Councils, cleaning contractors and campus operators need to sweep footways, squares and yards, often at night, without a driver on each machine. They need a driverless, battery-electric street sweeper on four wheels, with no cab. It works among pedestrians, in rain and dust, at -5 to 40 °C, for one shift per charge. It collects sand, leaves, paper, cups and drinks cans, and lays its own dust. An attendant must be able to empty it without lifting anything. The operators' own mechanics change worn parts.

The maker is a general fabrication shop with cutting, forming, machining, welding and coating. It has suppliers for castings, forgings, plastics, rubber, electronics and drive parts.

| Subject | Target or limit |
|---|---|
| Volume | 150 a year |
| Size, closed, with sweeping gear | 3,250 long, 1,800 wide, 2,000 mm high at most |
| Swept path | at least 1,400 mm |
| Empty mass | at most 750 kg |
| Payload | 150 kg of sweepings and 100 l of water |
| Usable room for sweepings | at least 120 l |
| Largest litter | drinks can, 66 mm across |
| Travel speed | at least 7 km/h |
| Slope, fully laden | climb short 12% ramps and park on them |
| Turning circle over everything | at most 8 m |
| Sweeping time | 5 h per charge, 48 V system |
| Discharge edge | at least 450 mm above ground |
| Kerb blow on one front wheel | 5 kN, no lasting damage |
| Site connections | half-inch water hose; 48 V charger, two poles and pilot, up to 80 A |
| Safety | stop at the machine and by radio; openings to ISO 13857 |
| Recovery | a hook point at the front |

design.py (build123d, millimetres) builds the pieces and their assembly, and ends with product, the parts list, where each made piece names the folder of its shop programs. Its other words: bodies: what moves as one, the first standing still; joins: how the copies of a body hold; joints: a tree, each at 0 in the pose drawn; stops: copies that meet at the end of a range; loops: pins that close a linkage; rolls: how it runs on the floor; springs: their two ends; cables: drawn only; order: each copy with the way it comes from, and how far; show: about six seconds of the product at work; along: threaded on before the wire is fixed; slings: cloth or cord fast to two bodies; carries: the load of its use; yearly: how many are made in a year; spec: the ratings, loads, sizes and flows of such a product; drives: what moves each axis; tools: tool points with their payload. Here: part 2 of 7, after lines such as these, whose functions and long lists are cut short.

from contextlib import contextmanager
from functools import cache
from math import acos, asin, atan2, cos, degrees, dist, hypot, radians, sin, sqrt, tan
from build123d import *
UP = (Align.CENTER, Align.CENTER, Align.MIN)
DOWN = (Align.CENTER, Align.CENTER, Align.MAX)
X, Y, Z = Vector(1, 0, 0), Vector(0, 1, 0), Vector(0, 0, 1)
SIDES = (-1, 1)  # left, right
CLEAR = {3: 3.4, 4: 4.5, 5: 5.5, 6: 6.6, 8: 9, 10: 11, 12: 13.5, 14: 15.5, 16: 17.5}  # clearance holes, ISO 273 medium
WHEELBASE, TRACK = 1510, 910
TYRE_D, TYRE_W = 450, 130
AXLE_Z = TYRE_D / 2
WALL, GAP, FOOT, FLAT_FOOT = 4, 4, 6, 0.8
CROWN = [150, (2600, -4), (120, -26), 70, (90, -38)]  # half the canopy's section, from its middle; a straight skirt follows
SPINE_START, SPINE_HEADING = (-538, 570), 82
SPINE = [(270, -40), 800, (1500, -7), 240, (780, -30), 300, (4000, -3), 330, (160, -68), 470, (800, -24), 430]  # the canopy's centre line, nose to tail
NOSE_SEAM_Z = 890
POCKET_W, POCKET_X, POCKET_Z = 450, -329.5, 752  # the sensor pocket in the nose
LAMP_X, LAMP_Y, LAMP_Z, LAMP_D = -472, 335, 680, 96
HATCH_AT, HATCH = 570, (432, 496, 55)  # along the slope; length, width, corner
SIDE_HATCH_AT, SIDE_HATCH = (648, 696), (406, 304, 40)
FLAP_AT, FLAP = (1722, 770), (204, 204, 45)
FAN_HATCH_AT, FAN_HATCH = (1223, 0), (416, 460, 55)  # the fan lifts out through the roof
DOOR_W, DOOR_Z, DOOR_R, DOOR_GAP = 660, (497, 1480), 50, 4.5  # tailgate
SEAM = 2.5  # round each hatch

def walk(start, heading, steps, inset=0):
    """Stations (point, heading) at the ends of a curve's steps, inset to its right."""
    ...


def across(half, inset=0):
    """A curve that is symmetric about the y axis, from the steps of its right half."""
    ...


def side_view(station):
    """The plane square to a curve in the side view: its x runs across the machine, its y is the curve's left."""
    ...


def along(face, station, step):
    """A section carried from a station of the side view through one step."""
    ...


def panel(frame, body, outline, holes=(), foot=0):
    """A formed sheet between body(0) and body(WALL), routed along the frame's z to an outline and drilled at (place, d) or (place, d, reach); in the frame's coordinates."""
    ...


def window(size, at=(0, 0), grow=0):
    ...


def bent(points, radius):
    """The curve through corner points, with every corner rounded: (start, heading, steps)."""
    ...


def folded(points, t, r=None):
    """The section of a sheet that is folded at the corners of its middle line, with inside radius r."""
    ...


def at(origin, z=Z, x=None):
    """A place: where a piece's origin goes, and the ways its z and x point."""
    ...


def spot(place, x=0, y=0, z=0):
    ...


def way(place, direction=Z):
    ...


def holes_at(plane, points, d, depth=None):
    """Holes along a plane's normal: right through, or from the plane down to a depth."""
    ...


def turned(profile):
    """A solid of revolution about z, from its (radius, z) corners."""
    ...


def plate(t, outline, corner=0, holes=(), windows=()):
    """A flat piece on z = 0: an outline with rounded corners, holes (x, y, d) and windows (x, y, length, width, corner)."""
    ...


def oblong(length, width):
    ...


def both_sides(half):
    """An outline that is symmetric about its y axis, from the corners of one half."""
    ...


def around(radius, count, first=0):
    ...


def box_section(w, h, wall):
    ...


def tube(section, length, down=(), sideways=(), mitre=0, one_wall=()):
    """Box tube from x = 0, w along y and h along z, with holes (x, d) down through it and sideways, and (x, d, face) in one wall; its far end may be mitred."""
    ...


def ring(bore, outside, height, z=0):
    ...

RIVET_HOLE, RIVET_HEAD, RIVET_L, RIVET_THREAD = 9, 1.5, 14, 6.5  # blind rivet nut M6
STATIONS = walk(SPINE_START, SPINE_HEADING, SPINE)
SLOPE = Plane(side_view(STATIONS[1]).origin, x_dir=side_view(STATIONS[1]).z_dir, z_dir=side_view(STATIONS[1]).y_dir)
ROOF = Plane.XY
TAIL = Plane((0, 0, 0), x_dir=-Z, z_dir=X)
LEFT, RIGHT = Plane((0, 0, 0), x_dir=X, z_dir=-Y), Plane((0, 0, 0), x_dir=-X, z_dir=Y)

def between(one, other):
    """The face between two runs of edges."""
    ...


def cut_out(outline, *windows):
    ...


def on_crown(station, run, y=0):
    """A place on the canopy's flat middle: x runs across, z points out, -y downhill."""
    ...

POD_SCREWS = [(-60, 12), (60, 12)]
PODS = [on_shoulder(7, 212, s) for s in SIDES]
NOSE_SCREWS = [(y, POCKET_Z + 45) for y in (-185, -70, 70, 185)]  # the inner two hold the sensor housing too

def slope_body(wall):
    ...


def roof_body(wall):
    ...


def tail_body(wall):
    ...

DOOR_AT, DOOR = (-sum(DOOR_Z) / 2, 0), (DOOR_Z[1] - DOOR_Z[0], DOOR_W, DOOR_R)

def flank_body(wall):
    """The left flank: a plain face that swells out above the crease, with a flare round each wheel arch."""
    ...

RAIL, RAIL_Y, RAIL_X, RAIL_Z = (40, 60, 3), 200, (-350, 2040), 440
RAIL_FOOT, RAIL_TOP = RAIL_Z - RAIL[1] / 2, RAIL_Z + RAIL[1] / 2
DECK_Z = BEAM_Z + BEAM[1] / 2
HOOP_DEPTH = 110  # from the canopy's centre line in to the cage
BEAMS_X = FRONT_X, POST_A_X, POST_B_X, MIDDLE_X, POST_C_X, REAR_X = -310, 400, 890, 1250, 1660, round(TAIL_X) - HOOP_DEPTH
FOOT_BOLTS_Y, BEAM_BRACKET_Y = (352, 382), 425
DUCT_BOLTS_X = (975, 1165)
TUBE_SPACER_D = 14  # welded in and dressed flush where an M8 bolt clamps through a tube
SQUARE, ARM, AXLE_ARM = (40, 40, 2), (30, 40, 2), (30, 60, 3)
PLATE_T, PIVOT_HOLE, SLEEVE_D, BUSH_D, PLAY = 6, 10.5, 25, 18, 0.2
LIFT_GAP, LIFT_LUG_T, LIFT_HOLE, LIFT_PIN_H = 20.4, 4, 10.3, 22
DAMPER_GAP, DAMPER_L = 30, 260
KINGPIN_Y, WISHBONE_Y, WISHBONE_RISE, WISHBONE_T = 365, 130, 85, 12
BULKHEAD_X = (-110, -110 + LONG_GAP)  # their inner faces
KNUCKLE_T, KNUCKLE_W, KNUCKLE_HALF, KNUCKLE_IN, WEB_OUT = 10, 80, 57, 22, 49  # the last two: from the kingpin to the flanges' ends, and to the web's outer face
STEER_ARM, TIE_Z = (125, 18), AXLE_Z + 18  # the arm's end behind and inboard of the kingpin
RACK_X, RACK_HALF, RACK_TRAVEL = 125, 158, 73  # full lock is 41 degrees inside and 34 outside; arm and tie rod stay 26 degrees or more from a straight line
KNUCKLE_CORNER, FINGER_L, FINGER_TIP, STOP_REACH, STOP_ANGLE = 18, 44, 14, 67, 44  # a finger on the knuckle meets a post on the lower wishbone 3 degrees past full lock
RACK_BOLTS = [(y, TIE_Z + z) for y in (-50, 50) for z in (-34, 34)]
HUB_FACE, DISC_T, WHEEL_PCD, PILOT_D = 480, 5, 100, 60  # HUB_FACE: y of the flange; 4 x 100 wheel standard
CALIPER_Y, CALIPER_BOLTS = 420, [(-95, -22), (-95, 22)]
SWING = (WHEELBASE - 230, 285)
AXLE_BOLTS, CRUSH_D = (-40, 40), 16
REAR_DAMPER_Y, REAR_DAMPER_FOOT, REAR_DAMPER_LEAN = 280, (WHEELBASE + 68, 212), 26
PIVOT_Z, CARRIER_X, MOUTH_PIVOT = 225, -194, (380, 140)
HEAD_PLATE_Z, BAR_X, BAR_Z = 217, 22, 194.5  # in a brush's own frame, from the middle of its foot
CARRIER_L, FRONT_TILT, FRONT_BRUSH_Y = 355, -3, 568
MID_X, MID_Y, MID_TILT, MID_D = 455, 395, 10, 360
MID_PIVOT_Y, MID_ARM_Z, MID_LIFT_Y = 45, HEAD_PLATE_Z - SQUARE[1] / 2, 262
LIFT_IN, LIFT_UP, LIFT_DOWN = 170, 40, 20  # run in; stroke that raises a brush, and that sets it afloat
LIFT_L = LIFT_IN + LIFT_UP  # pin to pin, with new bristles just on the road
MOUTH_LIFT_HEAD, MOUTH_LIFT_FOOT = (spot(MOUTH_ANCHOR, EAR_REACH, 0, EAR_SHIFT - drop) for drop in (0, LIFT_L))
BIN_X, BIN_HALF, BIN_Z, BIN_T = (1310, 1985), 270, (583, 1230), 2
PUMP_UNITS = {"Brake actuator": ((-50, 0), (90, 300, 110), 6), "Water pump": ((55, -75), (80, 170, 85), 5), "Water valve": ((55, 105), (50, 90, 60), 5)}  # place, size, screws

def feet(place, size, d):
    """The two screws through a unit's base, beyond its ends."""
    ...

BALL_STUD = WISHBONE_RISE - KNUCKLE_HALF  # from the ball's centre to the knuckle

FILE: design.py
def make_ball_joint_stud():
    with BuildPart() as stud:
        Sphere(14)
        add(turned([(0, 0), (7, 0), (7, BALL_STUD - 8), (11, BALL_STUD - 4), (11, BALL_STUD), (6, BALL_STUD), (6, BALL_STUD + 28), (0, BALL_STUD + 28)]))
    return stud.part


def make_knuckle():
    """The kingpin is the z axis, and y points out to the wheel."""
    t, z = KNUCKLE_T, KNUCKLE_HALF - KNUCKLE_T / 2
    with BuildPart() as knuckle:
        extrude(Plane.YZ * folded([(-KNUCKLE_IN, -z), (WEB_OUT - t / 2, -z), (WEB_OUT - t / 2, z), (-KNUCKLE_IN, z)], t, 2 * t), amount=KNUCKLE_W / 2, both=True)
        chamfer(knuckle.edges().filter_by(Axis.Z).group_by(Axis.Y)[0], KNUCKLE_CORNER)
        add(holes_at(Plane.XY, [(0, 0)], 12.2), mode=Mode.SUBTRACT)
        add(holes_at(Plane.XZ, [(0, 0)], 25), mode=Mode.SUBTRACT)
    return knuckle.part


BEARING_W, BEARINGS_Z = 15, (14, 54)  # two 6205, measured from the knuckle's web
STUB_END = BEARINGS_Z[1] + BEARING_W
STUB = [(0, -KNUCKLE_T), (11.9, -KNUCKLE_T), (12.4, 0.5 - KNUCKLE_T), (12.4, 0), (20, 0), (20, 8), (16, 8), (16, BEARINGS_Z[0]), (12.5, BEARINGS_Z[0]), (12.5, STUB_END - 1.5), (12, STUB_END - 1), (8, STUB_END - 1), (8, STUB_END + 27), (6.5, STUB_END + 28.5), (0, STUB_END + 28.5)]
HUB_Z, HUB_T, STUD_D, STUD_OUT = HUB_FACE - KINGPIN_Y - WEB_OUT, 14, 12.5, 31
SEAT_R, AXLE_WASHER = 25.99, (17, 33, 6)  # the seat is 52 N7
HUB = [(26.5, BEARINGS_Z[0] - 1), (35, BEARINGS_Z[0] - 1), (35, HUB_Z - HUB_T), (61, HUB_Z - HUB_T), (61, HUB_Z), (PILOT_D / 2 - 0.05, HUB_Z), (PILOT_D / 2 - 0.05, HUB_Z + 11), (PILOT_D / 2 - 1, HUB_Z + 12), (26.5, HUB_Z + 12), (SEAT_R, HUB_Z + 11.5), (SEAT_R, BEARINGS_Z[1]), (23, BEARINGS_Z[1]), (23, BEARINGS_Z[0] + BEARING_W), (SEAT_R, BEARINGS_Z[0] + BEARING_W), (SEAT_R, BEARINGS_Z[0] - 0.5)]
SPACER = (25.4, 32, BEARINGS_Z[1] - BEARINGS_Z[0] - BEARING_W)


def make_stub_axle():
    return turned(STUB)


def make_wheel_hub():
    with BuildPart() as hub:
        add(turned(HUB))
        add(holes_at(Plane.XY, around(WHEEL_PCD / 2, 4), STUD_D), mode=Mode.SUBTRACT)
    return hub.part


def make_hub_spacer():
    return ring(*SPACER)


def make_axle_washer():
    return ring(*AXLE_WASHER)


def make_bearing_inner():
    return ring(25, 33.6, BEARING_W)


def make_bearing_outer():
    return ring(34, 52, BEARING_W)


def make_steering_arm():
    """It hooks round the rear edge of the knuckle's web."""
    x, y, edge, web = STEER_ARM[0], -STEER_ARM[1], KNUCKLE_W / 2, WEB_OUT - KNUCKLE_T
    return plate(KNUCKLE_T, [(18, web), (18, web - 22), (x - 8, y - 18), (x + 19, y - 14), (x + 19, y + 16), (edge + 16, WEB_OUT - 2), (edge, WEB_OUT - 2), (edge, web)], 0, [(x, y, 12.2)])


FINGER_ROOT = Vector(KNUCKLE_W / 2 - KNUCKLE_CORNER / 2, KNUCKLE_CORNER / 2 - KNUCKLE_IN)  # the middle of the lower flange's cut corner
FINGER = [(0, -12), (FINGER_L - 20, -FINGER_TIP / 2), (FINGER_L, -FINGER_TIP / 2), (FINGER_L, FINGER_TIP / 2), (0, 12)]
STOP_X = (FINGER_ROOT + Vector(*FINGER[2]).rotate(Axis.Z, -45)).rotate(Axis.Z, -STOP_ANGLE).X  # of the post's face


def make_stop_finger():
    return plate(KNUCKLE_T, FINGER, 1.5)


def make_stop_post():
    """It stands on the wishbone, and is high enough for bump and droop."""
    return plate(KNUCKLE_T, both_sides([(11, 0), (11, 46)]), 1.5)


def make_caliper_plate():
    return plate(PLATE_T, [(-112, -38), (-23, -26), (-23, 26), (-112, 38)], 8, [(x, z, CLEAR[8]) for x, z in CALIPER_BOLTS])


DISC_Z = HUB_FACE - 442  # from the hub's flange in to the braking ring


def make_brake_disc():
    """Its hat lies on z = 0, between hub and wheel."""
    with BuildPart() as disc:
        add(turned([(PILOT_D / 2, 0), (62.5, 0), (62.5, -DISC_Z), (105, -DISC_Z), (105, 6 - DISC_Z), (67, 6 - DISC_Z), (67, DISC_T), (PILOT_D / 2, DISC_T)]))
        add(holes_at(Plane.XY, around(WHEEL_PCD / 2, 4), 13), mode=Mode.SUBTRACT)
    return disc.part


def make_caliper():
    """Its back lies on z = 0, and the wheel's axis is z."""
    slot = HUB_FACE - DISC_Z - CALIPER_Y
    with BuildPart() as caliper:
        with BuildSketch() as outline:
            Circle(120)
            with Locations((-73, 0)):
                Rectangle(60, 72, align=(Align.MAX, Align.CENTER), mode=Mode.INTERSECT)
            fillet(outline.vertices(), 6)
        extrude(amount=48)
        with Locations((0, 0, slot - 0.3)):
            Cylinder(107, 6.6, align=UP, mode=Mode.SUBTRACT)
        add(holes_at(Plane.XY.offset(17), CALIPER_BOLTS, 8, 17), mode=Mode.SUBTRACT)
    return caliper.part


RIM_D, BEAD_D, RIM_W = 312, 280, 112
WHEEL_PAD, WHEEL_PAD_T = HUB_FACE + DISC_T - TRACK / 2, 12
NUT_CONE_D = 21


def nut_cone(small):
    """The 60 degree seat of a wheel nut, under z = 0."""
    return turned([(0, 0), (NUT_CONE_D / 2, 0), *[(r, (small - NUT_CONE_D) / 2 / tan(radians(30))) for r in (small / 2, 0)]])


def make_wheel():
    """Eight spokes in four pairs; z points out from the tyre's middle plane."""
    r, bead, w = RIM_D / 2, BEAD_D / 2, RIM_W / 2
    with BuildPart() as wheel:
        add(turned([(PILOT_D / 2, WHEEL_PAD), (70, WHEEL_PAD), (bead - 12, 38), (bead - 12, -w + 20), (bead - 4, -w), (r, -w - 5), (r, -w), (bead, -w + 2), (bead, w - 2), (r, w), (r, w + 5), (bead + 6, w + 5), (bead - 2, w - 5), (66, w + 3), (PILOT_D / 2 + 3, w + 3), (PILOT_D / 2, w)]))
        with BuildSketch(Plane.XY.offset(WHEEL_PAD - 5)) as windows:
            for first, root, inner, outer in ((0, 68, 4, 30), (45, 60, 9, 46)):
                with PolarLocations(0, 4, first):
                    Polygon((root, -inner), (bead - 2, -outer), (bead - 2, outer), (root, inner), align=None)
            Circle(bead - 13, mode=Mode.INTERSECT)
            fillet(windows.vertices(), 3.5)
        extrude(amount=50, mode=Mode.SUBTRACT)
        add(holes_at(Plane.XY, around(WHEEL_PCD / 2, 4), 13), mode=Mode.SUBTRACT)
        add(holes_at(Plane.XY.offset(w + 5), around(WHEEL_PCD / 2, 4), 27, w + 5 - WHEEL_PAD - WHEEL_PAD_T), mode=Mode.SUBTRACT)
        add([Pos(x, y, WHEEL_PAD + WHEEL_PAD_T) * nut_cone(12) for x, y in around(WHEEL_PCD / 2, 4)], mode=Mode.SUBTRACT)
    return wheel.part


def make_tyre():
    r, bead, w, side = TYRE_D / 2, BEAD_D / 2, RIM_W / 2, TYRE_W / 2
    half = [(w - 14, bead), (w - 2, bead), (w, RIM_D / 2), (side - 2, RIM_D / 2 + 5), (side, r - 30), (side - 2, r)]
    with BuildPart() as tyre:
        with BuildSketch(Plane.XZ) as section:
            Polygon(*[(b, a) for a, b in both_sides([*half[::-1], (side - 12, r - 30), (side - 20, r - 12)])], align=None)
            fillet([v for v in section.vertices() if v.X > r - 1], 18)
        revolve(axis=Axis.Z)
    return tyre.part


def make_rack_housing():
    """Electric rack: the rack runs along y through the origin, the feet lie toward -x."""
    foot = BULKHEAD_X[1] + PLATE_T - RACK_X
    with BuildPart() as housing:
        Cylinder(22, 2 * (RACK_HALF - 32 - RACK_TRAVEL), rotation=(90, 0, 0))
        with Locations((foot, 0, 0)):
            Box(20, 126, 92, align=(Align.MIN, Align.CENTER, Align.CENTER))
            Box(-foot, 80, 36, align=(Align.MIN, Align.CENTER, Align.CENTER))
        with Locations((24, 0, -20)):
            Cylinder(20, 70, align=UP)  # pinion
        with Locations((24, 0, 45)):
            Cylinder(48, 50, align=UP)  # worm wheel
            Cylinder(18, 68, align=UP)  # angle sensor
        with Locations(at((40, 48, 70), X)):
            Cylinder(22, 40, align=UP)  # worm
        add(holes_at(Plane.XZ, [(0, 0)], 24.1), mode=Mode.SUBTRACT)
        add(holes_at(Plane.YZ.offset(foot + 18), [(y, z - TIE_Z) for y, z in RACK_BOLTS], 10, 18), mode=Mode.SUBTRACT)
    return housing.part


def make_steering_motor():
    with BuildPart() as motor:
        with Locations(at((80, 48, 70), X)):
            Cylinder(38, 125, align=UP)
        fillet(motor.edges().sort_by(Axis.X)[-1], 6)
    return motor.part


ROD_BALL_W, ROD_END_H = 26, 54


def make_rack():
    with BuildPart() as rack:
        Cylinder(12, 2 * RACK_HALF - 50, rotation=(90, 0, 0))
        with Locations(*[(0, s * (RACK_HALF - 8), -ROD_BALL_W / 2) for s in SIDES]):
            Box(24, 44, 10, align=DOWN)
        with Locations(*[(0, s * (RACK_HALF - 28), -6) for s in SIDES]):
            Box(24, 8, 34)
        add(holes_at(Plane.XY, [(0, s * RACK_HALF) for s in SIDES], 12.2), mode=Mode.SUBTRACT)
    return rack.part


def make_rod_end_eye():
    """M12 male rod end: the ball's bore is z, the stud points along x."""
    with BuildPart() as eye:
        Cylinder(16, 11)
        with Locations(at((0, 0, 0), X)):
            Cylinder(5.4, 22, align=UP)
            with Locations((0, 0, 21)):
                Cylinder(6, ROD_END_H - 21, align=UP)
        Sphere(11.15, mode=Mode.SUBTRACT)
    return eye.part


def make_rod_end_ball():
    with BuildPart() as ball:
        Sphere(11.1)
        Cylinder(7.5, ROD_BALL_W)
        add(holes_at(Plane.XY, [(0, 0)], 12), mode=Mode.SUBTRACT)
    return ball.part


TIE_L = hypot(STEER_ARM[0] - RACK_X, KINGPIN_Y - STEER_ARM[1] - RACK_HALF)
TIE_ROD = (19, TIE_L - 72, 26)  # across flats, length, thread depth


def make_tie_rod():
    flats, length, depth = TIE_ROD
    with BuildPart() as rod:
        with BuildSketch():
            RegularPolygon(flats / 2, 6, major_radius=False)
        extrude(amount=length / 2, both=True)
        add(holes_at(Plane.XY, [(0, 0)], 10.3), mode=Mode.SUBTRACT)
        for s in SIDES:
            add(holes_at(Plane(at(Z * s * length / 2, Z * s)), [(0, 0)], 12, depth), mode=Mode.SUBTRACT)  # M12
    return rod.part


DAMPER_STROKES = {"Front": 23, "Rear": 45}  # each way from ride height
SPRING_RATES, SPRING_FREE = {"Front": 70, "Rear": 30}, {"Front": 208, "Rear": 226}  # N/mm; at ride height they carry the sprung 555 kg and 100 kg of payload
SPRING_SEATS, SPRING_D, SPRING_WIRE = (52, DAMPER_L - 30), 66, 9


def damper_eye(z):
    return at((0, 0, z), Y) * ring(16, 32, DAMPER_GAP - 2 * PLAY, PLAY - DAMPER_GAP / 2)


def damper_body(stroke):
    """The lower eye is the origin; the piston's room ends the travel both ways."""
    middle = 90
    with BuildPart() as body:
        add(turned([(0, 12), (11, 12), (19, 26), (19, SPRING_SEATS[0] - 6), (34, SPRING_SEATS[0] - 6), (34, SPRING_SEATS[0]), (19, SPRING_SEATS[0]), (19, 160), (6.05, 160), (6.05, middle + 6 + stroke), (16, middle + 6 + stroke), (16, middle - 6 - stroke), (0, middle - 6 - stroke)]))
        add(damper_eye(0))
    return body.part


def make_front_damper_body():
    return damper_body(DAMPER_STROKES["Front"])


def make_rear_damper_body():
    return damper_body(DAMPER_STROKES["Rear"])


def make_damper_rod():
    top = SPRING_SEATS[1]
    with BuildPart() as rod:
        add(turned([(0, 84), (15.95, 84), (15.95, 96), (6, 96), (6, top - 8), (19, top - 8), (19, top), (34, top), (34, top + 4), (11, top + 6), (11, DAMPER_L - 11), (0, DAMPER_L - 11)]))
        add(damper_eye(DAMPER_L))
    return rod.part


def make_road_spring():
    # its coils are drawn as a sleeve
    return ring(SPRING_D - 2 * SPRING_WIRE, SPRING_D, SPRING_SEATS[1] - SPRING_SEATS[0])


# ================================================================ Rear axle

TRACTION_AT, TRACTION_L = (150, 10), 175  # the motor's axis, behind and above the axle; its length


def make_trailing_arm():
    reach = WHEELBASE - SWING[0]
    return tube(AXLE_ARM, reach + 85, [(25 + reach + x, CRUSH_D) for x in AXLE_BOLTS], [(25, SLEEVE_D)])


def make_crush_tube():
    """It carries the axle bolt's force through the trailing arm; its welds are dressed flush."""
    return ring(CLEAR[10], CRUSH_D, AXLE_ARM[1])


def make_transaxle_housing():
    """The axle is the y axis."""
    pad, foot = SWING[1] - AXLE_ARM[1] / 2 - AXLE_Z, Vector(REAR_DAMPER_FOOT[0] - WHEELBASE, REAR_DAMPER_FOOT[1] - AXLE_Z)
    with BuildPart() as housing:
        with BuildSketch(Plane.XZ.offset(-100)):
            Circle(95)
            with Locations(TRACTION_AT):
                Circle(78)
            Polygon((0, -95), (TRACTION_AT[0] + 14, TRACTION_AT[1] - 76), (TRACTION_AT[0], TRACTION_AT[1] + 78), (0, 95), align=None)
        extrude(amount=110)
        with Locations(at((0, 45, 0), Y)):
            Cylinder(102, 12)  # joint of the two halves
        Cylinder(25, 2 * CALIPER_Y, rotation=(90, 0, 0))
        for s in SIDES:
            with Locations((0, s * RAIL_Y, pad)):
                Box(110, 44, 12, align=DOWN)
            with Locations((0, s * (CALIPER_Y - PLATE_T / 2), 0)):
                Box(112, PLATE_T, 72, align=(Align.MAX, Align.CENTER, Align.CENTER))
            for k in SIDES:
                with BuildSketch(Plane.XZ.offset(s * REAR_DAMPER_Y + k * (DAMPER_GAP + PLATE_T) / 2)):
                    SlotCenterPoint(foot / 2, foot, 34)
                extrude(amount=PLATE_T / 2, both=True)
        add(holes_at(Plane.XZ, [(0, 0)], 25.1), mode=Mode.SUBTRACT)
        for s in SIDES:
            add(holes_at(Plane(at((0, s * CALIPER_Y, 0), Y * s, X)), CALIPER_BOLTS, CLEAR[8], PLATE_T), mode=Mode.SUBTRACT)
            add(holes_at(Plane.XZ.offset(s * REAR_DAMPER_Y + 25), [foot], PIVOT_HOLE, 50), mode=Mode.SUBTRACT)
        add(holes_at(Plane.XY, [(x, s * RAIL_Y) for x in AXLE_BOLTS for s in SIDES], CLEAR[10]), mode=Mode.SUBTRACT)
    return housing.part


def make_traction_motor():
    with BuildPart() as motor:
        with Locations(at((TRACTION_AT[0], -10, TRACTION_AT[1]), -Y)):
            Cylinder(72, TRACTION_L, align=UP)
        with Locations((TRACTION_AT[0], -90, TRACTION_AT[1] + 66)):
            Box(60, 80, 26, align=UP)  # terminals
    return motor.part


def make_parking_brake():
    with BuildPart() as brake:
        with Locations(at((TRACTION_AT[0], -10 - TRACTION_L, TRACTION_AT[1]), -Y)):
            Cylinder(74, 55, align=UP)
    return brake.part


def make_half_shaft():
    """Its flange is z = 0, with the wheel's pilot and four M12 x 1.5 studs."""
    neck = CALIPER_Y + 0.5 - HUB_FACE
    with BuildPart() as shaft:
        add(turned([(0, 110 - HUB_FACE), (12.5, 110 - HUB_FACE), (12.5, neck), (24, neck), (24, -12), (61, -12), (61, 0), (PILOT_D / 2 - 0.05, 0), (PILOT_D / 2 - 0.05, 12), (22, 12), (22, 2), (0, 2)]))
        with Locations(*around(WHEEL_PCD / 2, 4)):
            Cylinder(6, STUD_OUT, align=UP)
    return shaft.part


def make_wheel_stud():
    """Its head bears on z = 0, behind the hub's flange; its knurl is pressed into the flange."""
    return turned([(0, -5), (9, -5), (9, 0), (STUD_D / 2, 0), (STUD_D / 2, HUB_T), (6, HUB_T), (6, HUB_T + STUD_OUT), (0, HUB_T + STUD_OUT)])


def make_wheel_nut():
    with BuildPart() as nut:
        add(nut_cone(14))
        Cylinder(NUT_CONE_D / 2, 2, align=UP)
        with BuildSketch():
            RegularPolygon(19 / 2, 6, major_radius=False)
        extrude(amount=12)
        add(holes_at(Plane.XY, [(0, 0)], 12), mode=Mode.SUBTRACT)
    return nut.part


def base_unit(size, d, flange=4):
    """A boxed unit on a base that has a screw hole beyond each end."""
    with BuildPart() as unit:
        add(plate(flange, oblong(size[0], size[1] + 4 * d + 4), 4, [(x, y, CLEAR[d]) for x, y in feet((0, 0), size, d)]))
        with BuildSketch():
            RectangleRounded(size[0] - 1, size[1], 4)
        extrude(amount=size[2])
        chamfer(unit.edges().group_by(Axis.Z)[-1], 2)
    return unit.part


def motor_unit(size, d, head):
    """A round motor lying along y, with a block (pump head or master cylinder) at its +y end."""
    w, length, h = size
    with BuildPart() as unit:
        add(plate(4, oblong(w, length + 4 * d + 4), 4, [(x, y, CLEAR[d]) for x, y in feet((0, 0), size, d)]))
        with Locations(at((0, -length / 2, w / 2), Y)):
            Cylinder(w / 2 - 3, length - head, align=UP)
        with Locations((0, (length - head) / 2, 0)):
            Box(w - 6, head, h, align=UP)
    return unit.part


def make_brake_actuator():
    return motor_unit(*PUMP_UNITS["Brake actuator"][1:], 130)


def make_water_pump():
    return motor_unit(*PUMP_UNITS["Water pump"][1:], 60)


def make_water_valve():
    return base_unit(*PUMP_UNITS["Water valve"][1:])


# ================================================================ Side brushes

BRUSH_D, BRUSH_TOP_D, BRUSH_H, BRUSH_DISC = 464, 232, 155, 15
HUB_BOLTS = around(36, 3)
GEARBOX, CAN_X, CAN_D, CAN_TOP = (116, 92, 32), 36, 72, 335
GEARBOX_BOLTS = [(x, y) for x in (-22, 72) for y in (-36, 36)]
NOZZLE_AT = (62, 134)
GUARD_R, GUARD_ROD = 122, 12
SOCKET, SOCKET_Y, SOCKET_BOLTS_Y, CROSSBAR_HALF = (45, 45, 2), (315, 432), (335, 365), 420
SHAFT_D, KEY = 20, (6, 16)  # DIN 6885 key 6 x 6 x 16
BRUSH_HUB_H = 24
BRUSH_HUB = [(10.5, 0), (48, 0), (48, 10), (20, 10), (20, BRUSH_HUB_H - 0.5), (19.5, BRUSH_HUB_H), (10.5, BRUSH_HUB_H), (10, BRUSH_HUB_H - 0.5), (10, 0.5)]
KEYWAY_TO = 12.8


def brush(foot, top):
    """A hollow cone of bristles under its moulded disc."""
    # the bristles, which give way to road and kerb, are drawn as one stiff wall
    neck = BRUSH_H - BRUSH_DISC
    with BuildPart() as part:
        add(turned([(foot / 2, 0), (top / 2 - 2, neck), (top / 2, neck), (top / 2, BRUSH_H), (17, BRUSH_H), (17, neck), (top / 2 - 20, neck), (foot / 2 - 26, 0)]))
        fillet(part.edges().group_by(Axis.Z)[-1].sort_by(SortBy.LENGTH)[-1], 8)
        add(holes_at(Plane.XY.offset(BRUSH_H), HUB_BOLTS, CLEAR[8], BRUSH_DISC), mode=Mode.SUBTRACT)
    return part.part


def make_front_brush():
    return brush(BRUSH_D, BRUSH_TOP_D)


def make_middle_brush():
    return brush(MID_D, 140)


def make_drive_hub():
    with BuildPart() as hub:
        add(turned(BRUSH_HUB))
        Box(KEYWAY_TO, KEY[0], 100, align=(Align.MIN, Align.CENTER, Align.CENTER), mode=Mode.SUBTRACT)
        add(holes_at(Plane.XY, HUB_BOLTS, 8), mode=Mode.SUBTRACT)
    return hub.part


def keyed_shaft(top):
    """A motor's 20 mm shaft with its key and an M8 end hole; z = 0 is the far face of the hub."""
    with BuildPart() as shaft:
        add(turned([(4, 1), (9.5, 1), (9.99, 1.5), (9.99, BRUSH_HUB_H), (12.5, BRUSH_HUB_H), (12.5, top), (0, top), (0, 21), (4, 21)]))
        with Locations((9.5, 0, 4)):
            Box(6, KEY[0] - 0.02, KEY[1], align=UP)
    return shaft.part


def make_gearmotor_shaft():
    return keyed_shaft(HEAD_PLATE_Z - BRUSH_H - 6)


def make_gearmotor_case():
    with BuildPart() as case:
        with BuildSketch(Plane.XY.offset(HEAD_PLATE_Z)):
            with Locations((25, 0)):
                RectangleRounded(*GEARBOX[:2], 10)
        extrude(amount=-GEARBOX[2])
        with Locations((CAN_X, 0, HEAD_PLATE_Z)):
            Cylinder(CAN_D / 2, CAN_TOP - HEAD_PLATE_Z - 3, align=UP)
            Cylinder(CAN_D / 2 - 12, CAN_TOP - HEAD_PLATE_Z, align=UP)
        add(holes_at(Plane.XY.offset(HEAD_PLATE_Z), GEARBOX_BOLTS, 6, 16), mode=Mode.SUBTRACT)
        add(holes_at(Plane.XY.offset(HEAD_PLATE_Z - 5.9), [(0, 0)], 25.1, GEARBOX[2]), mode=Mode.SUBTRACT)
    return case.part


def make_large_washer():
    return ring(8.4, 30, 3)


def make_motor_plate():
    """Its neck runs along +y to the arm."""
    outline = [(-36, -50), (88, -50), (88, 50), (80, 146), (48, 190), (-6, 190), (-36, 60)]
    return plate(PLATE_T, outline, 12, [(CAN_X, 0, CAN_D + 1), (*NOZZLE_AT, 13.5), *[(x, y, CLEAR[6]) for x, y in GEARBOX_BOLTS]])


def make_guard_hoop():
    with BuildPart() as hoop:
        Torus(GUARD_R, GUARD_ROD / 2)
    return hoop.part


def make_nozzle():
    """G1/4 bulkhead nozzle: its hexagon bears on z = 0 from below."""
    with BuildPart() as nozzle:
        with BuildSketch():
            RegularPolygon(8.5, 6, major_radius=False)
        extrude(amount=-7)
        add(turned([(0.6, -16), (4, -16), (6, -7), (6.58, 0), (6.58, 14), (4, 14), (4, 26), (2.5, 26), (2.5, -12)]))
    return nozzle.part


def panel_nut(d, flats, height):
    with BuildPart() as nut:
        with BuildSketch():
            RegularPolygon(flats / 2, 6, major_radius=False)
            Circle(d / 2, mode=Mode.SUBTRACT)
        extrude(amount=height)
    return nut.part


def make_nozzle_nut():
    return panel_nut(13.16, 17, 5)


def make_crossbar():
    return tube(SQUARE, 2 * CROSSBAR_HALF, sideways=[(CROSSBAR_HALF + s * y, TUBE_SPACER_D) for s in SIDES for y in SOCKET_BOLTS_Y])


def make_head_socket():
    """The bolts clamp its front wall to the crossbar; their nuts pass through the rear wall."""
    return tube(SOCKET, SOCKET_Y[1] - SOCKET_Y[0], one_wall=[(y - SOCKET_Y[0], d, face) for y in SOCKET_BOLTS_Y for d, face in ((CLEAR[8], Y), (20, -Y))])


def make_carrier_arm():
    length = CARRIER_L - BAR_X - SQUARE[0] / 2
    return tube(ARM, length + 22, sideways=[(length, SLEEVE_D)])


def make_carrier_tie():
    return tube(SQUARE, 2 * RAIL_Y - ARM[0], sideways=[(60, 5)])


def make_mid_arm():
    return tube(SQUARE, MID_Y - 52 - MID_PIVOT_Y + 22, sideways=[(22, SLEEVE_D)])


def make_lift_housing():
    """Screw actuator: the rear pin is the y axis, the rod points along z, the motor lies beside the tube."""
    with BuildPart() as housing:
        with BuildSketch(Plane.XY.offset(16)):
            SlotCenterPoint((0, 19), (0, 38), 42)
        extrude(amount=30)
        with Locations((0, 38, 46)):
            Cylinder(17, 58, align=UP)
        with Locations((0, 0, 46)):
            Cylinder(16.5, LIFT_IN - 92, align=UP)
        Box(20, LIFT_GAP - 2 * PLAY, 17, align=UP)
        Cylinder(10, LIFT_GAP - 2 * PLAY, rotation=(90, 0, 0))
        add(holes_at(Plane.XZ, [(0, 0)], 10.1), mode=Mode.SUBTRACT)
        add(holes_at(Plane.XY.offset(LIFT_IN), [(0, 0)], 20.1, LIFT_IN - 20), mode=Mode.SUBTRACT)
    return housing.part


def make_lift_rod():
    """In the housing's frame."""
    with BuildPart() as rod:
        with Locations((0, 0, 20 + LIFT_UP)):
            Cylinder(10, LIFT_L + 11 - 20 - LIFT_UP, align=UP)
        chamfer(rod.edges().sort_by(Axis.Z)[-1], 2)
        add(holes_at(Plane.XZ, [(0, LIFT_L)], 10.1), mode=Mode.SUBTRACT)
    return rod.part


# ================================================================ Suction mouth and duct
# The brushes heap the litter between the middle pair. The fan draws 0.45 m3/s: 33 m/s along the road under the front flap, and 31 m/s up the duct.
# Losses at that flow, in kPa: flap 0.64, throat 0.28, hose and mitres 0.26, jet into the bin 0.56, filter and port 0.55, outlet 0.26; 2.55 in all.
# When the nose lidar sees a can or a cup, a gearmotor swings the flap forward and up, which opens the mouth's whole height of 75; the suction holds it shut otherwise.
# The mouth trails on two arms, and a wheel behind it keeps its skirts just off the road.

MOUTH_T, MOUTH_Z, MOUTH_FOOT, MOUTH_LIP = 3, 75, 30, 112  # its sheet; the heights of its roof's underside, its wall's foot and its flange's top
MOUTH_X, MOUTH_TOP = 660, MOUTH_Z + MOUTH_T
MOUTH_WALL = [(MOUTH_X + 2, 228), (905, 75)]  # the right half of its funnel
MOUTH_PLAN = [(MOUTH_X - 10, 245), (690, 245), (745, 210), (925, 90)]
MOUTH_ARM_T, MOUTH_WHEEL_X, MOUTH_WHEEL_D, MOUTH_WHEEL_W = 8, 985, 80, 36
MOUTH_WHEEL_Z, MOUTH_TIE = MOUTH_WHEEL_D / 2 + 0.2, MOUTH_LIFT_FOOT - Z * (LIFT_PIN_H + SQUARE[1] / 2)
SKIRT_T, CLAMP_T, SKIRT_GAP, FLAP_GAP, SKIRT_BOLT_Z, FLAP_BOLT_Z = 5, 3, 2, 26, 52, 60
FLAP_PIVOT, FLAP_HALF, FLAP_T, FLAP_PLAY, FLAP_OPEN = (MOUTH_X - 22, 100), 231, 3, 1, 90
FLAP_PIN_D, FLAP_FLAT, FLAP_MOTOR, FLAP_SCREWS = 8, 3, (36, 62, 4), [(0, -24), (0, 24)]  # the motor: diameter, length, flange
FLAP_SHOULDER = PLATE_T + 2 * FLAP_PLAY
SKIRTS = {  # length, bolts, and its foot and top from the bolts
    "Front": (458, (-200, -100, 0, 100, 200), (FLAP_GAP - FLAP_BOLT_Z, MOUTH_LIP - 20 - FLAP_BOLT_Z)),
    "Side": (286, (-110, 0, 110), (SKIRT_GAP - SKIRT_BOLT_Z, MOUTH_Z - 0.5 - SKIRT_BOLT_Z)),
    "End": (150, (-45, 45), (SKIRT_GAP - SKIRT_BOLT_Z, MOUTH_Z - 0.5 - SKIRT_BOLT_Z)),
}
DUCT_D, DUCT_T, DUCT_LEAN, INLET_Z = 140, 1.5, 25, 878
DUCT_WAY, DUCT_TURN = Z.rotate(Axis.Y, DUCT_LEAN), (90 - DUCT_LEAN) / 2  # two mitres turn it level
THROAT, THROAT_L, HOSE_FREE, HOSE_GRIP, SEGMENT_L = Vector(825, 0, MOUTH_TOP), 90, 240, 40, 90
DUCT_START = THROAT + DUCT_WAY * (THROAT_L + HOSE_FREE)
DUCT_L = (INLET_Z - SEGMENT_L * sin(radians(DUCT_TURN)) - DUCT_START.Z) / DUCT_WAY.Z
SEGMENT_START, SEGMENT_WAY = DUCT_START + DUCT_WAY * DUCT_L, X.rotate(Axis.Y, -DUCT_TURN)
STUB_START = SEGMENT_START + SEGMENT_WAY * SEGMENT_L
SEAL_GAP, SEAL_FREE, SEAL_PLATE_T, DUCT_PLATE_T = 10, 15, 4, 5  # the foam between the bin and the plate that it comes down to
SEAL_X = BIN_X[0] - SEAL_GAP - SEAL_PLATE_T
STUB_L, DUCT_FLANGE_BOLTS = SEAL_X - DUCT_PLATE_T - STUB_START.X, [(y, INLET_Z + z) for y, z in oblong(190, 90)]


def skirt_places():
    """For each fixed skirt: its kind, and the place on the mouth's outer face between its bolts, with z out."""
    (front, wide), (back, narrow) = MOUTH_WALL
    faces = [("End", (back, 0, SKIRT_BOLT_Z), X)]
    faces += [("Side", ((front + back) / 2, s * (wide + narrow) / 2, SKIRT_BOLT_Z), Vector(wide - narrow, s * (back - front))) for s in SIDES]
    return [(kind, at(middle, out, Z.cross(out)) * Pos(0, 0, MOUTH_T / 2)) for kind, middle, out in faces]


def skirt_holes():
    return [hole for kind, place in skirt_places() for hole in holes_at(Plane(place), [(x, 0) for x in SKIRTS[kind][1]], CLEAR[6], MOUTH_T)]


def make_mouth_roof():
    """Its front edge is turned up, and the flap shuts against it."""
    x, z = MOUTH_X + MOUTH_T / 2, MOUTH_Z + MOUTH_T / 2
    with BuildPart() as roof:
        extrude(Plane.XZ * folded([(x, MOUTH_LIP), (x, z), (MOUTH_PLAN[-1][0], z)], MOUTH_T), amount=MOUTH_PLAN[0][1], both=True)
        with BuildSketch():
            Polygon(*[(a, -b) for a, b in MOUTH_PLAN], *MOUTH_PLAN[::-1], align=None)
            with Locations((THROAT.X, 0)):
                SlotOverall(DUCT_D + 8, DUCT_D - 6, mode=Mode.SUBTRACT)
        extrude(amount=MOUTH_LIP, dir=Z, mode=Mode.INTERSECT)
    return roof.part


def make_mouth_wall():
    with BuildPart() as wall:
        extrude(Plane.XY.offset(MOUTH_FOOT) * folded([*[(x, -y) for x, y in MOUTH_WALL], *MOUTH_WALL[::-1]], MOUTH_T), amount=MOUTH_Z - MOUTH_FOOT, dir=Z)
        add(skirt_holes(), mode=Mode.SUBTRACT)
    return wall.part


def make_mouth_arm():
    """From its pivot over the flap, and down on the roof."""
    (x, z), top, end = MOUTH_PIVOT, MOUTH_TIE.Z + 25, MOUTH_PLAN[2][0]
    foot = [(x - 24, z - 22), (MOUTH_X + 12, z - 22), (MOUTH_X + 12, MOUTH_TOP), (end, MOUTH_TOP)]
    back = [(end, MOUTH_TOP + 20), (MOUTH_X + 20, top), (MOUTH_TIE.X - 30, top), (540, z + 14), (x - 24, z + 24)]
    return plate(MOUTH_ARM_T, foot + back, 5, [(x, z, SLEEVE_D)])


def make_mouth_fork():
    """From the roof behind the throat down to the wheel's bolt."""
    x, z, end = MOUTH_WHEEL_X, MOUTH_WHEEL_Z, MOUTH_PLAN[-1][0]
    outline = [(end - 21, MOUTH_TOP), (end + 3, MOUTH_TOP), (x - 14, z - 17), (x + 17, z - 17), (x + 17, z + 14), (end + 16, MOUTH_TOP + 24), (end - 18, MOUTH_TOP + 6)]
    return plate(PLATE_T, outline, 2, [(x, z, PIVOT_HOLE)])


def make_mouth_tie():
    return tube(SQUARE, 2 * RAIL_Y - MOUTH_ARM_T, sideways=[(60, 5)])


def make_mouth_wheel():
    r, w = MOUTH_WHEEL_D / 2, MOUTH_WHEEL_W
    with BuildPart() as wheel:
        add(turned([(10.05, 4.1), (14.2, 4.1), (14.2, 2), (r, 2), (r, w - 2), (14.2, w - 2), (14.2, w - 4.1), (10.05, w - 4.1)]))
        fillet(wheel.edges().filter_by(GeomType.CIRCLE).group_by(SortBy.RADIUS)[-1], 6)
    return wheel.part


def make_mouth_wheel_core():
    w = MOUTH_WHEEL_W
    return turned([(5.1, 0), (14, 0), (14, 4), (10, 4), (10, w - 4), (14, w - 4), (14, w), (5.1, w)])


def skirt_outline(kind):
    length, _, (foot, top) = SKIRTS[kind]
    return both_sides([(length / 2, foot), (length / 2, top)])


def skirt(kind):
    return plate(SKIRT_T, skirt_outline(kind), 3, [(x, 0, CLEAR[6]) for x in SKIRTS[kind][1]])


def clamp_strip(kind):
    length, holes, _ = SKIRTS[kind]
    return plate(CLAMP_T, oblong(length - (26 if kind == "Front" else 8), 20), 3, [(x, 0, CLEAR[6]) for x in holes])


def make_front_skirt():
    return skirt("Front")


def make_side_skirt():
    return skirt("Side")


def make_end_skirt():
    return skirt("End")


def make_front_clamp():
    return clamp_strip("Front")


def make_side_clamp():
    return clamp_strip("Side")


def make_end_clamp():
    return clamp_strip("End")


def make_flap_plate():
    """It carries the front skirt. Its ends are turned forward: the left takes a shoulder screw, the right the motor's flatted shaft."""
    t, (x, z) = FLAP_T, FLAP_PIVOT
    web, y = MOUTH_X - SKIRT_T - t / 2, FLAP_HALF - t / 2
    with BuildPart() as flap:
        extrude(folded([(x - 11, -y), (web, -y), (web, y), (x - 11, y)], t), amount=z + 20, dir=Z)
        with BuildSketch(Plane.XZ):
            Polygon((MOUTH_X, FLAP_BOLT_Z - 12), (x + 9, FLAP_BOLT_Z - 12), (x - 11, z - 22), (x - 11, z + 4), (x - 5, z + 11), (MOUTH_X, z + 11), align=None)
        extrude(amount=FLAP_HALF, both=True, mode=Mode.INTERSECT)
        add(holes_at(Plane.YZ, [(y, FLAP_BOLT_Z) for y in SKIRTS["Front"][1]], CLEAR[6]), mode=Mode.SUBTRACT)
        add(holes_at(Plane.XZ.offset(FLAP_HALF), [FLAP_PIVOT], CLEAR[6], t), mode=Mode.SUBTRACT)
        with BuildSketch(Plane((x, 0, z), x_dir=X, z_dir=Y)):
            Circle(FLAP_PIN_D / 2 + 0.1)
            split(bisect_by=Plane.YZ.offset(FLAP_FLAT + 0.1), keep=Keep.BOTTOM)
        extrude(amount=FLAP_HALF, mode=Mode.SUBTRACT)
    return flap.part


def make_flap_ear():
    """Welded to the roof's lip; the flap's axis is the origin."""
    back = MOUTH_X - FLAP_PIVOT[0]
    return plate(PLATE_T, [(-12, -33), (10, -33), (back, -22), (back, 16), (10, 33), (-12, 33)], 4, [(0, 0, FLAP_PIN_D + 2), *[(x, y, 4) for x, y in FLAP_SCREWS]])


def make_flap_bush():
    """Its flange bears on z = 0."""
    r = FLAP_PIN_D / 2
    return turned([(r + 0.02, 0.8), (7.5, 0.8), (7.5, 0), (r + 1, 0), (r + 1, -PLATE_T), (r + 0.02, -PLATE_T)])

def make_shoulder_screw():
    """Its shoulder ends on z = 0."""
    r = FLAP_PIN_D / 2 - 0.02
    with BuildPart() as screw:
        add(turned([(0, -11), (3, -11), (3, 0), (r, 0), (r, FLAP_SHOULDER), (6.5, FLAP_SHOULDER), (6.5, FLAP_SHOULDER + 5.5), (0, FLAP_SHOULDER + 5.5)]))
        with BuildSketch(Plane.XY.offset(FLAP_SHOULDER + 5.5)):
            RegularPolygon(2, 6, major_radius=False)
        extrude(amount=-3.3, mode=Mode.SUBTRACT)
    return screw.part


def make_flap_motor():
    """Its flange bears on z = 0, and its shaft points down."""
    d, length, flange = FLAP_MOTOR
    with BuildPart() as motor:
        add(plate(flange, oblong(22, 60), 5, [(x, y, CLEAR[4]) for x, y in FLAP_SCREWS]))
        Cylinder(d / 2, length, align=UP)
        fillet(motor.edges().sort_by(Axis.Z)[-1], 3)
        add(holes_at(Plane.XY.offset(20.1), [(0, 0)], FLAP_PIN_D + 0.1, 30), mode=Mode.SUBTRACT)
    return motor.part


def make_flap_motor_shaft():
    end = -PLATE_T - FLAP_PLAY - FLAP_T - 2
    with BuildPart() as shaft:
        add(turned([(0, end), (FLAP_PIN_D / 2 - 0.5, end), (FLAP_PIN_D / 2, end + 0.5), (FLAP_PIN_D / 2, 20), (0, 20)]))
        with Locations((FLAP_FLAT, 0, -PLATE_T)):
            Box(4, 10, 10, align=(Align.MIN, Align.CENTER, Align.MAX), mode=Mode.SUBTRACT)
    return shaft.part


PIPES = {"Throat": (THROAT_L, 0, DUCT_LEAN), "Duct": (DUCT_L, 0, DUCT_TURN / 2), "Duct segment": (SEGMENT_L, -DUCT_TURN / 2, DUCT_TURN / 2), "Duct stub": (STUB_L, -DUCT_TURN / 2, 0)}  # length, the mitres at its ends


def pipe(length, start, end, d=DUCT_D, wall=DUCT_T):
    """Round tube along x; a positive mitre moves its cut along x on the +y side."""
    with BuildPart() as part:
        with BuildSketch(Plane.YZ.offset(-50)):
            Circle(d / 2)
            Circle(d / 2 - wall, mode=Mode.SUBTRACT)
        extrude(amount=length + 100)
        split(bisect_by=Plane((0, 0, 0), z_dir=X.rotate(Axis.Z, -start)), keep=Keep.TOP)
        split(bisect_by=Plane((length, 0, 0), z_dir=X.rotate(Axis.Z, -end)), keep=Keep.BOTTOM)
    return part.part


def make_throat():
    return pipe(*PIPES["Throat"])


def make_duct():
    return pipe(*PIPES["Duct"])


def make_duct_segment():
    return pipe(*PIPES["Duct segment"])


def make_duct_stub():
    return pipe(*PIPES["Duct stub"])


def make_duct_foot():
    """It lies on both rails, and the duct passes through it."""
    middle = THROAT.X + (RAIL_TOP + DUCT_PLATE_T / 2 - THROAT.Z) * tan(radians(DUCT_LEAN))
    outline = [((POST_B_X + 33, DUCT_BOLTS_X[1] + 20)[x > 0], y) for x, y in oblong(1, 2 * RAIL_Y + RAIL[0])]
    with BuildPart() as foot:
        add(plate(DUCT_PLATE_T, outline, 8, [(x, s * RAIL_Y, CLEAR[8]) for x in DUCT_BOLTS_X for s in SIDES]))
        with BuildSketch():
            with Locations((middle, 0)):
                SlotOverall(DUCT_D + 18, DUCT_D + 0.1)
        extrude(amount=DUCT_PLATE_T, mode=Mode.SUBTRACT)
    return foot.part


def make_duct_flange():
    return plate(DUCT_PLATE_T, [(y, INLET_Z + z) for y, z in oblong(216, 156)], 10, [(0, INLET_Z, DUCT_D - 2 * DUCT_T), *[(y, z, CLEAR[6]) for y, z in DUCT_FLANGE_BOLTS]])


HOSE_R, HOSE_RIB, HOSE_PITCH, BAND_W = DUCT_D / 2 + 2.5, 2.5, 20, 12


def make_suction_hose():
    """Between its two cuffs. It shortens by a third when the mouth rises."""
    # its wire spiral is drawn as rings
    ribs = [(HOSE_R + out, z + step) for z in range(HOSE_PITCH // 2, HOSE_FREE, HOSE_PITCH) for out, step in ((0, -3.5), (HOSE_RIB, -1.5), (HOSE_RIB, 1.5), (0, 3.5))]
    return turned([(DUCT_D / 2, 0), (HOSE_R, 0), *ribs, (HOSE_R, HOSE_FREE), (DUCT_D / 2, HOSE_FREE)])


def make_hose_cuff():
    """Drawn free: the tube stretches it."""
    return ring(DUCT_D - 0.8, 2 * HOSE_R, HOSE_GRIP, -HOSE_GRIP / 2)


def make_hose_clamp():
    """Drawn tight."""
    with BuildPart() as clamp:
        add(ring(2 * HOSE_R - 0.8, 2 * HOSE_R + 0.8, BAND_W, -BAND_W / 2))
        with Locations((0, -HOSE_R, 0)):
            Box(22, 11, BAND_W, align=(Align.CENTER, Align.MAX, Align.CENTER))
        with Locations(at((0, -HOSE_R - 6, 0), X)):
            Cylinder(4, 18, align=UP)
    return clamp.part


# ================================================================ Cage: a second weldment

CAGE, CAGE_Y, HOOP_R, FOOT_T = (25, 25, 2), 412.5, 75, 5
CAGE_Z, HALF = DECK_Z + FOOT_T, CAGE[0] / 2
BOX_TIE_Z, TANK_TIE_Z, FILTER_TIE_Z, BEARER_Y, TANK_BEARERS_Y = 640, 852, 1397, 220, (100, 260)
TIES = [(FRONT_X, BOX_TIE_Z), (POST_A_X, BOX_TIE_Z), (POST_A_X, TANK_TIE_Z), (POST_B_X, TANK_TIE_Z), (POST_B_X, FILTER_TIE_Z), (POST_C_X, FILTER_TIE_Z)]
TIE_BOLTS_Y = (-290, 290)
HOOP_LINES = [walk(SPINE_START, SPINE_HEADING, SPINE, HOOP_DEPTH)[k] for k in (1, 3, 5, 7, 9)]
BOWS = {"Slope": [(1, 292), (3, 160)], "Roof": [(5, 40), (7, 108)], "Tail": [(9, 62)]}  # station, run
FRONT_BRACKET_Z = 585
NOSE_POST_X, NOSE_POST_FOOT = -20, 770  # it hangs from the hoop, for the upper side's tip
POSTS = {NOSE_POST_X: (0, -1, (), (800,)), POST_A_X: (1, -1, (610, 790), (960, 1190)), POST_B_X: (2, 1, (720, 915), (1130, 1470)), POST_C_X: (3, -1, (590,), (1130, 1470))}  # hoop line, bracket face, heights for flank and upper side
BOND = 0.05  # the adhesive's line under small parts
PAD, BEAD = (40, 34, 8), 4  # the rubber between the panels and the metal: it takes up their scatter, and their growth in the sun
GROMMET_HOLE, ENTRY_D = 16, 20


def height_on(line, x):
    return line[0].Y + (x - line[0].X) * tan(radians(line[1]))


def hoop_curve():
    corners = [(FRONT_X, height_on(HOOP_LINES[0], FRONT_X))]
    for a, b in zip(HOOP_LINES, HOOP_LINES[1:]):
        x = (height_on(b, 0) - height_on(a, 0)) / (tan(radians(a[1])) - tan(radians(b[1])))
        corners.append((x, height_on(a, x)))
    return bent([(FRONT_X, CAGE_Z), *corners, (REAR_X, height_on(HOOP_LINES[-1], REAR_X)), (REAR_X, CAGE_Z)], HOOP_R)


def bow_bolt(station, run):
    return spot(on_crown(station, run), z=-HOOP_DEPTH)


def bent_tube(section, start, heading, steps):
    with BuildPart() as part:
        add([along(box_section(*section).face(), station, step) for station, step in zip(walk(start, heading, steps), steps)])
    return part.part


def make_cage_hoop():
    with BuildPart() as hoop:
        add(bent_tube(CAGE, *hoop_curve()))
        add(holes_at(Plane.XZ, [(p.X, p.Z) for bows in BOWS.values() for p in (bow_bolt(*bow) for bow in bows)], RIVET_HOLE), mode=Mode.SUBTRACT)
        add(holes_at(Plane.YZ.offset(FRONT_X + 20), [(0, FRONT_BRACKET_Z)], RIVET_HOLE, 20), mode=Mode.SUBTRACT)
    return hoop.part


def post_foot(x):
    return NOSE_POST_FOOT if x == NOSE_POST_X else CAGE_Z


def post_top(x):
    line = HOOP_LINES[POSTS[x][0]]
    return height_on(line, x) - HALF / cos(radians(line[1])) - post_foot(x), line[1]


def post(x):
    length, mitre = post_top(x)
    _, face, low, high = POSTS[x]
    return tube(CAGE, length, mitre=mitre, one_wall=[(z - post_foot(x), RIVET_HOLE, Y * face) for z in low + high])


def make_nose_post():
    return post(NOSE_POST_X)


def make_front_post():
    return post(POST_A_X)


def make_middle_post():
    return post(POST_B_X)


def make_rear_post():
    return post(POST_C_X)


def make_cage_tie():
    half = CAGE_Y - HALF
    return tube(CAGE, 2 * half, one_wall=[(half + y, RIVET_HOLE, Z) for y in TIE_BOLTS_Y])


BOX, BOX_X, BOX_T, BOX_Z = (490, 600, 175), 55, 2, BOX_TIE_Z + HALF + RIVET_HEAD
BOX_BOLTS = [(x, s * BEARER_Y) for x in (-95, 70) for s in SIDES]


def make_box_bearer():
    return tube(CAGE, POST_A_X - FRONT_X - CAGE[0], one_wall=[(BOX_X + x - FRONT_X - HALF, RIVET_HOLE, Z) for x, y in BOX_BOLTS if y > 0])


def make_tank_bearer():
    return tube(CAGE, POST_B_X - POST_A_X - CAGE[0], [(40, 5)])


def make_cage_foot():
    return plate(FOOT_T, [(-25, 338), (25, 338), (25, 435), (-25, 435)], 5, [(0, y, CLEAR[8]) for y in FOOT_BOLTS_Y])


LAMP_SCREWS, SOUNDER_Z = (-18, 18), 712


def make_nose_plate():
    holes = [(y, z, CLEAR[6]) for y, z in NOSE_SCREWS] + [(0, POCKET_Z + 45, GROMMET_HOLE), (0, SOUNDER_Z, 22.5)]
    holes += [(s * LAMP_Y + y, LAMP_Z, d) for s in SIDES for y, d in ((0, 10), *[(y, CLEAR[5]) for y in LAMP_SCREWS])]
    return plate(3, both_sides([(CAGE_Y + 8, 622), (CAGE_Y + 8, 700), (375, 735), (225, 825)]), 10, holes, [(s * 145, 715, 230, 90, 25) for s in SIDES])


def make_pod_bracket():
    """In a pod's frame: a flange under the roof, and a leg down the hoop's outer face."""
    t, place = 3, PODS[0]
    down = way(place.inverse(), -side_view(STATIONS[7]).y_dir)
    y = (CAGE_Y + HALF + t / 2 + spot(place, z=-WALL - BOND - t / 2).Y) / way(place, Y).Y
    corner = Vector(-y, -WALL - BOND - t / 2)
    with BuildPart() as bracket:
        extrude(Plane.YZ * folded([(32, corner.Y), tuple(corner)[:2], tuple(corner + Vector(down.Y, down.Z) * 68)[:2]], t), amount=78, both=True)
        add(holes_at(Plane.XY, POD_SCREWS, CLEAR[6], 10), mode=Mode.SUBTRACT)
        add(holes_at(Plane.XY, [(0, 14)], GROMMET_HOLE, 10), mode=Mode.SUBTRACT)
    return bracket.part


SOCKET_AT, CHARGE_SCREWS = (FLAP_AT[0] + 15, FLAP_AT[1] - 10), [(-38, 0), (38, 0)]
SOCKET_PLATE_T, KEY_RISE, KEY_FLAT = 5, 70, 10  # the key switch stands above the socket; a flat keeps it from turning


def make_socket_plate():
    x, z = SOCKET_AT
    with BuildPart() as socket_plate:
        add(plate(SOCKET_PLATE_T, [(POST_C_X - 8, z - 50), (x + 55, z - 50), (x + 55, z + 100), (POST_C_X - 8, z + 100)], 6, [(x, z, 51), *[(x + a, z + b, 5) for a, b in CHARGE_SCREWS]]))
        with BuildSketch(Plane((x, z + KEY_RISE, 0))):
            Circle(11.25)
            split(bisect_by=Plane.YZ.offset(KEY_FLAT + 0.25), keep=Keep.BOTTOM)
        extrude(amount=SOCKET_PLATE_T, mode=Mode.SUBTRACT)
    return socket_plate.part


def make_key_switch():
    with BuildPart() as switch:
        add(turned([(8.05, 6), (13, 6), (15, 4), (15, 0), (11, 0), (11, -40), (0, -40), (0, -10), (8.05, -10)]))
        with Locations((KEY_FLAT, 0, 0)):
            Box(4, 22, 40, align=(Align.MIN, Align.CENTER, Align.MAX), mode=Mode.SUBTRACT)
    return switch.part


def make_switch_key():
    with BuildPart() as key:
        add(turned([(0, -10), (8, -10), (8, 6), (0, 6)]))
        Box(2, 8, 18, align=UP)
        with BuildSketch(Plane.YZ):
            with Locations((0, 26)):
                RectangleRounded(24, 20, 7)
        extrude(amount=1, both=True)
    return key.part


def make_charge_socket():
    """Its two poles and its pilot are sleeves that lie deep in the insulation, out of a finger's reach."""
    with BuildPart() as socket:
        add(plate(5, oblong(96, 66), 10, [(x, y, CLEAR[5]) for x, y in CHARGE_SCREWS]))
        Cylinder(25, 45, align=DOWN)
        Cylinder(29, 32, align=UP)
        add(ring(58, 61, 3, 26))  # bead for the cap
        add(holes_at(Plane.XY.offset(32), [(x, 0) for x in (-12, 12)], 8, 40) + holes_at(Plane.XY.offset(32), [(0, 14)], 3, 30), mode=Mode.SUBTRACT)
    return socket.part


def make_socket_cap():
    return turned([(0, 32), (29, 32), (29, 29), (30.5, 29), (30.5, 26), (29.9, 25.5), (30.5, 22), (33, 22), (33, 33), (31, 35), (0, 35)])


# ================================================================ What holds the skin

BRACKET_T, STRIKER_T, BACKING_T = 3, 8, 2
PAD_X = 28  # along a bracket's flange


def make_skin_bracket():
    """A panel's pad is bonded to z = 0; the slotted leg lies on a rivet nut at x = 0."""
    t = BRACKET_T
    with BuildPart() as bracket:
        extrude(Plane.XZ * folded([(50, -t / 2), (t / 2, -t / 2), (t / 2, -130)], t), amount=19, both=True)
        with BuildSketch(Plane.YZ):
            with Locations((0, -90)):
                SlotOverall(56, CLEAR[6], rotation=90)
        extrude(amount=t, mode=Mode.SUBTRACT)
    return bracket.part


def make_bracket_pad():
    return plate(PAD[2], oblong(*PAD[:2]), 3)


def make_bow_pad():
    return plate(BEAD, oblong(2 * CROWN[0] - 24, 36), 3)


SEAM_STRIP_T = 2


def seam_strip(station, step):
    """Bonded under two of the canopy's panels, it shuts the seam between them."""
    with BuildPart() as strip:
        add(along(between(across(CROWN, WALL), across(CROWN, WALL + SEAM_STRIP_T)), station, step))
    return strip.part


def make_nose_strip():
    with BuildPart() as strip:
        add(seam_strip(STATIONS[1], SPINE[1]))
        with Locations((0, 0, NOSE_SEAM_Z)):
            Box(2000, 2000, 20, mode=Mode.INTERSECT)
    return strip.part


def make_roof_strip():
    return seam_strip(walk(*STATIONS[3], [SPINE[3] - 15])[-1], 30)


def make_tail_strip():
    return seam_strip(walk(*STATIONS[8], [(SPINE[8][0], -30)])[-1], (SPINE[8][0], -20))


def edge_seal(frame, body, size, middle, gap=SEAM):
    """Bonded round the edge of an opening; drawn free, its door squeezes it by half a millimetre."""
    return panel(frame, body, cut_out(window(size, middle), window(size, middle, -gap - 0.5)))


def make_fan_hatch_seal():
    return edge_seal(ROOF, roof_body, FAN_HATCH, FAN_HATCH_AT)


def make_tailgate_seal():
    return edge_seal(TAIL, tail_body, DOOR, DOOR_AT, DOOR_GAP)


def make_front_hatch_seal():
    return edge_seal(SLOPE, slope_body, HATCH, (HATCH_AT, 0))


def make_side_hatch_seal():
    return edge_seal(LEFT, flank_body, SIDE_HATCH, SIDE_HATCH_AT)


def make_flap_seal():
    return edge_seal(LEFT, flank_body, FLAP, FLAP_AT)


EAVE_T, EAVE_CAP, EAVE_DEPTH, WAIST_SEAL_H = 1.8, 3, 8, 10
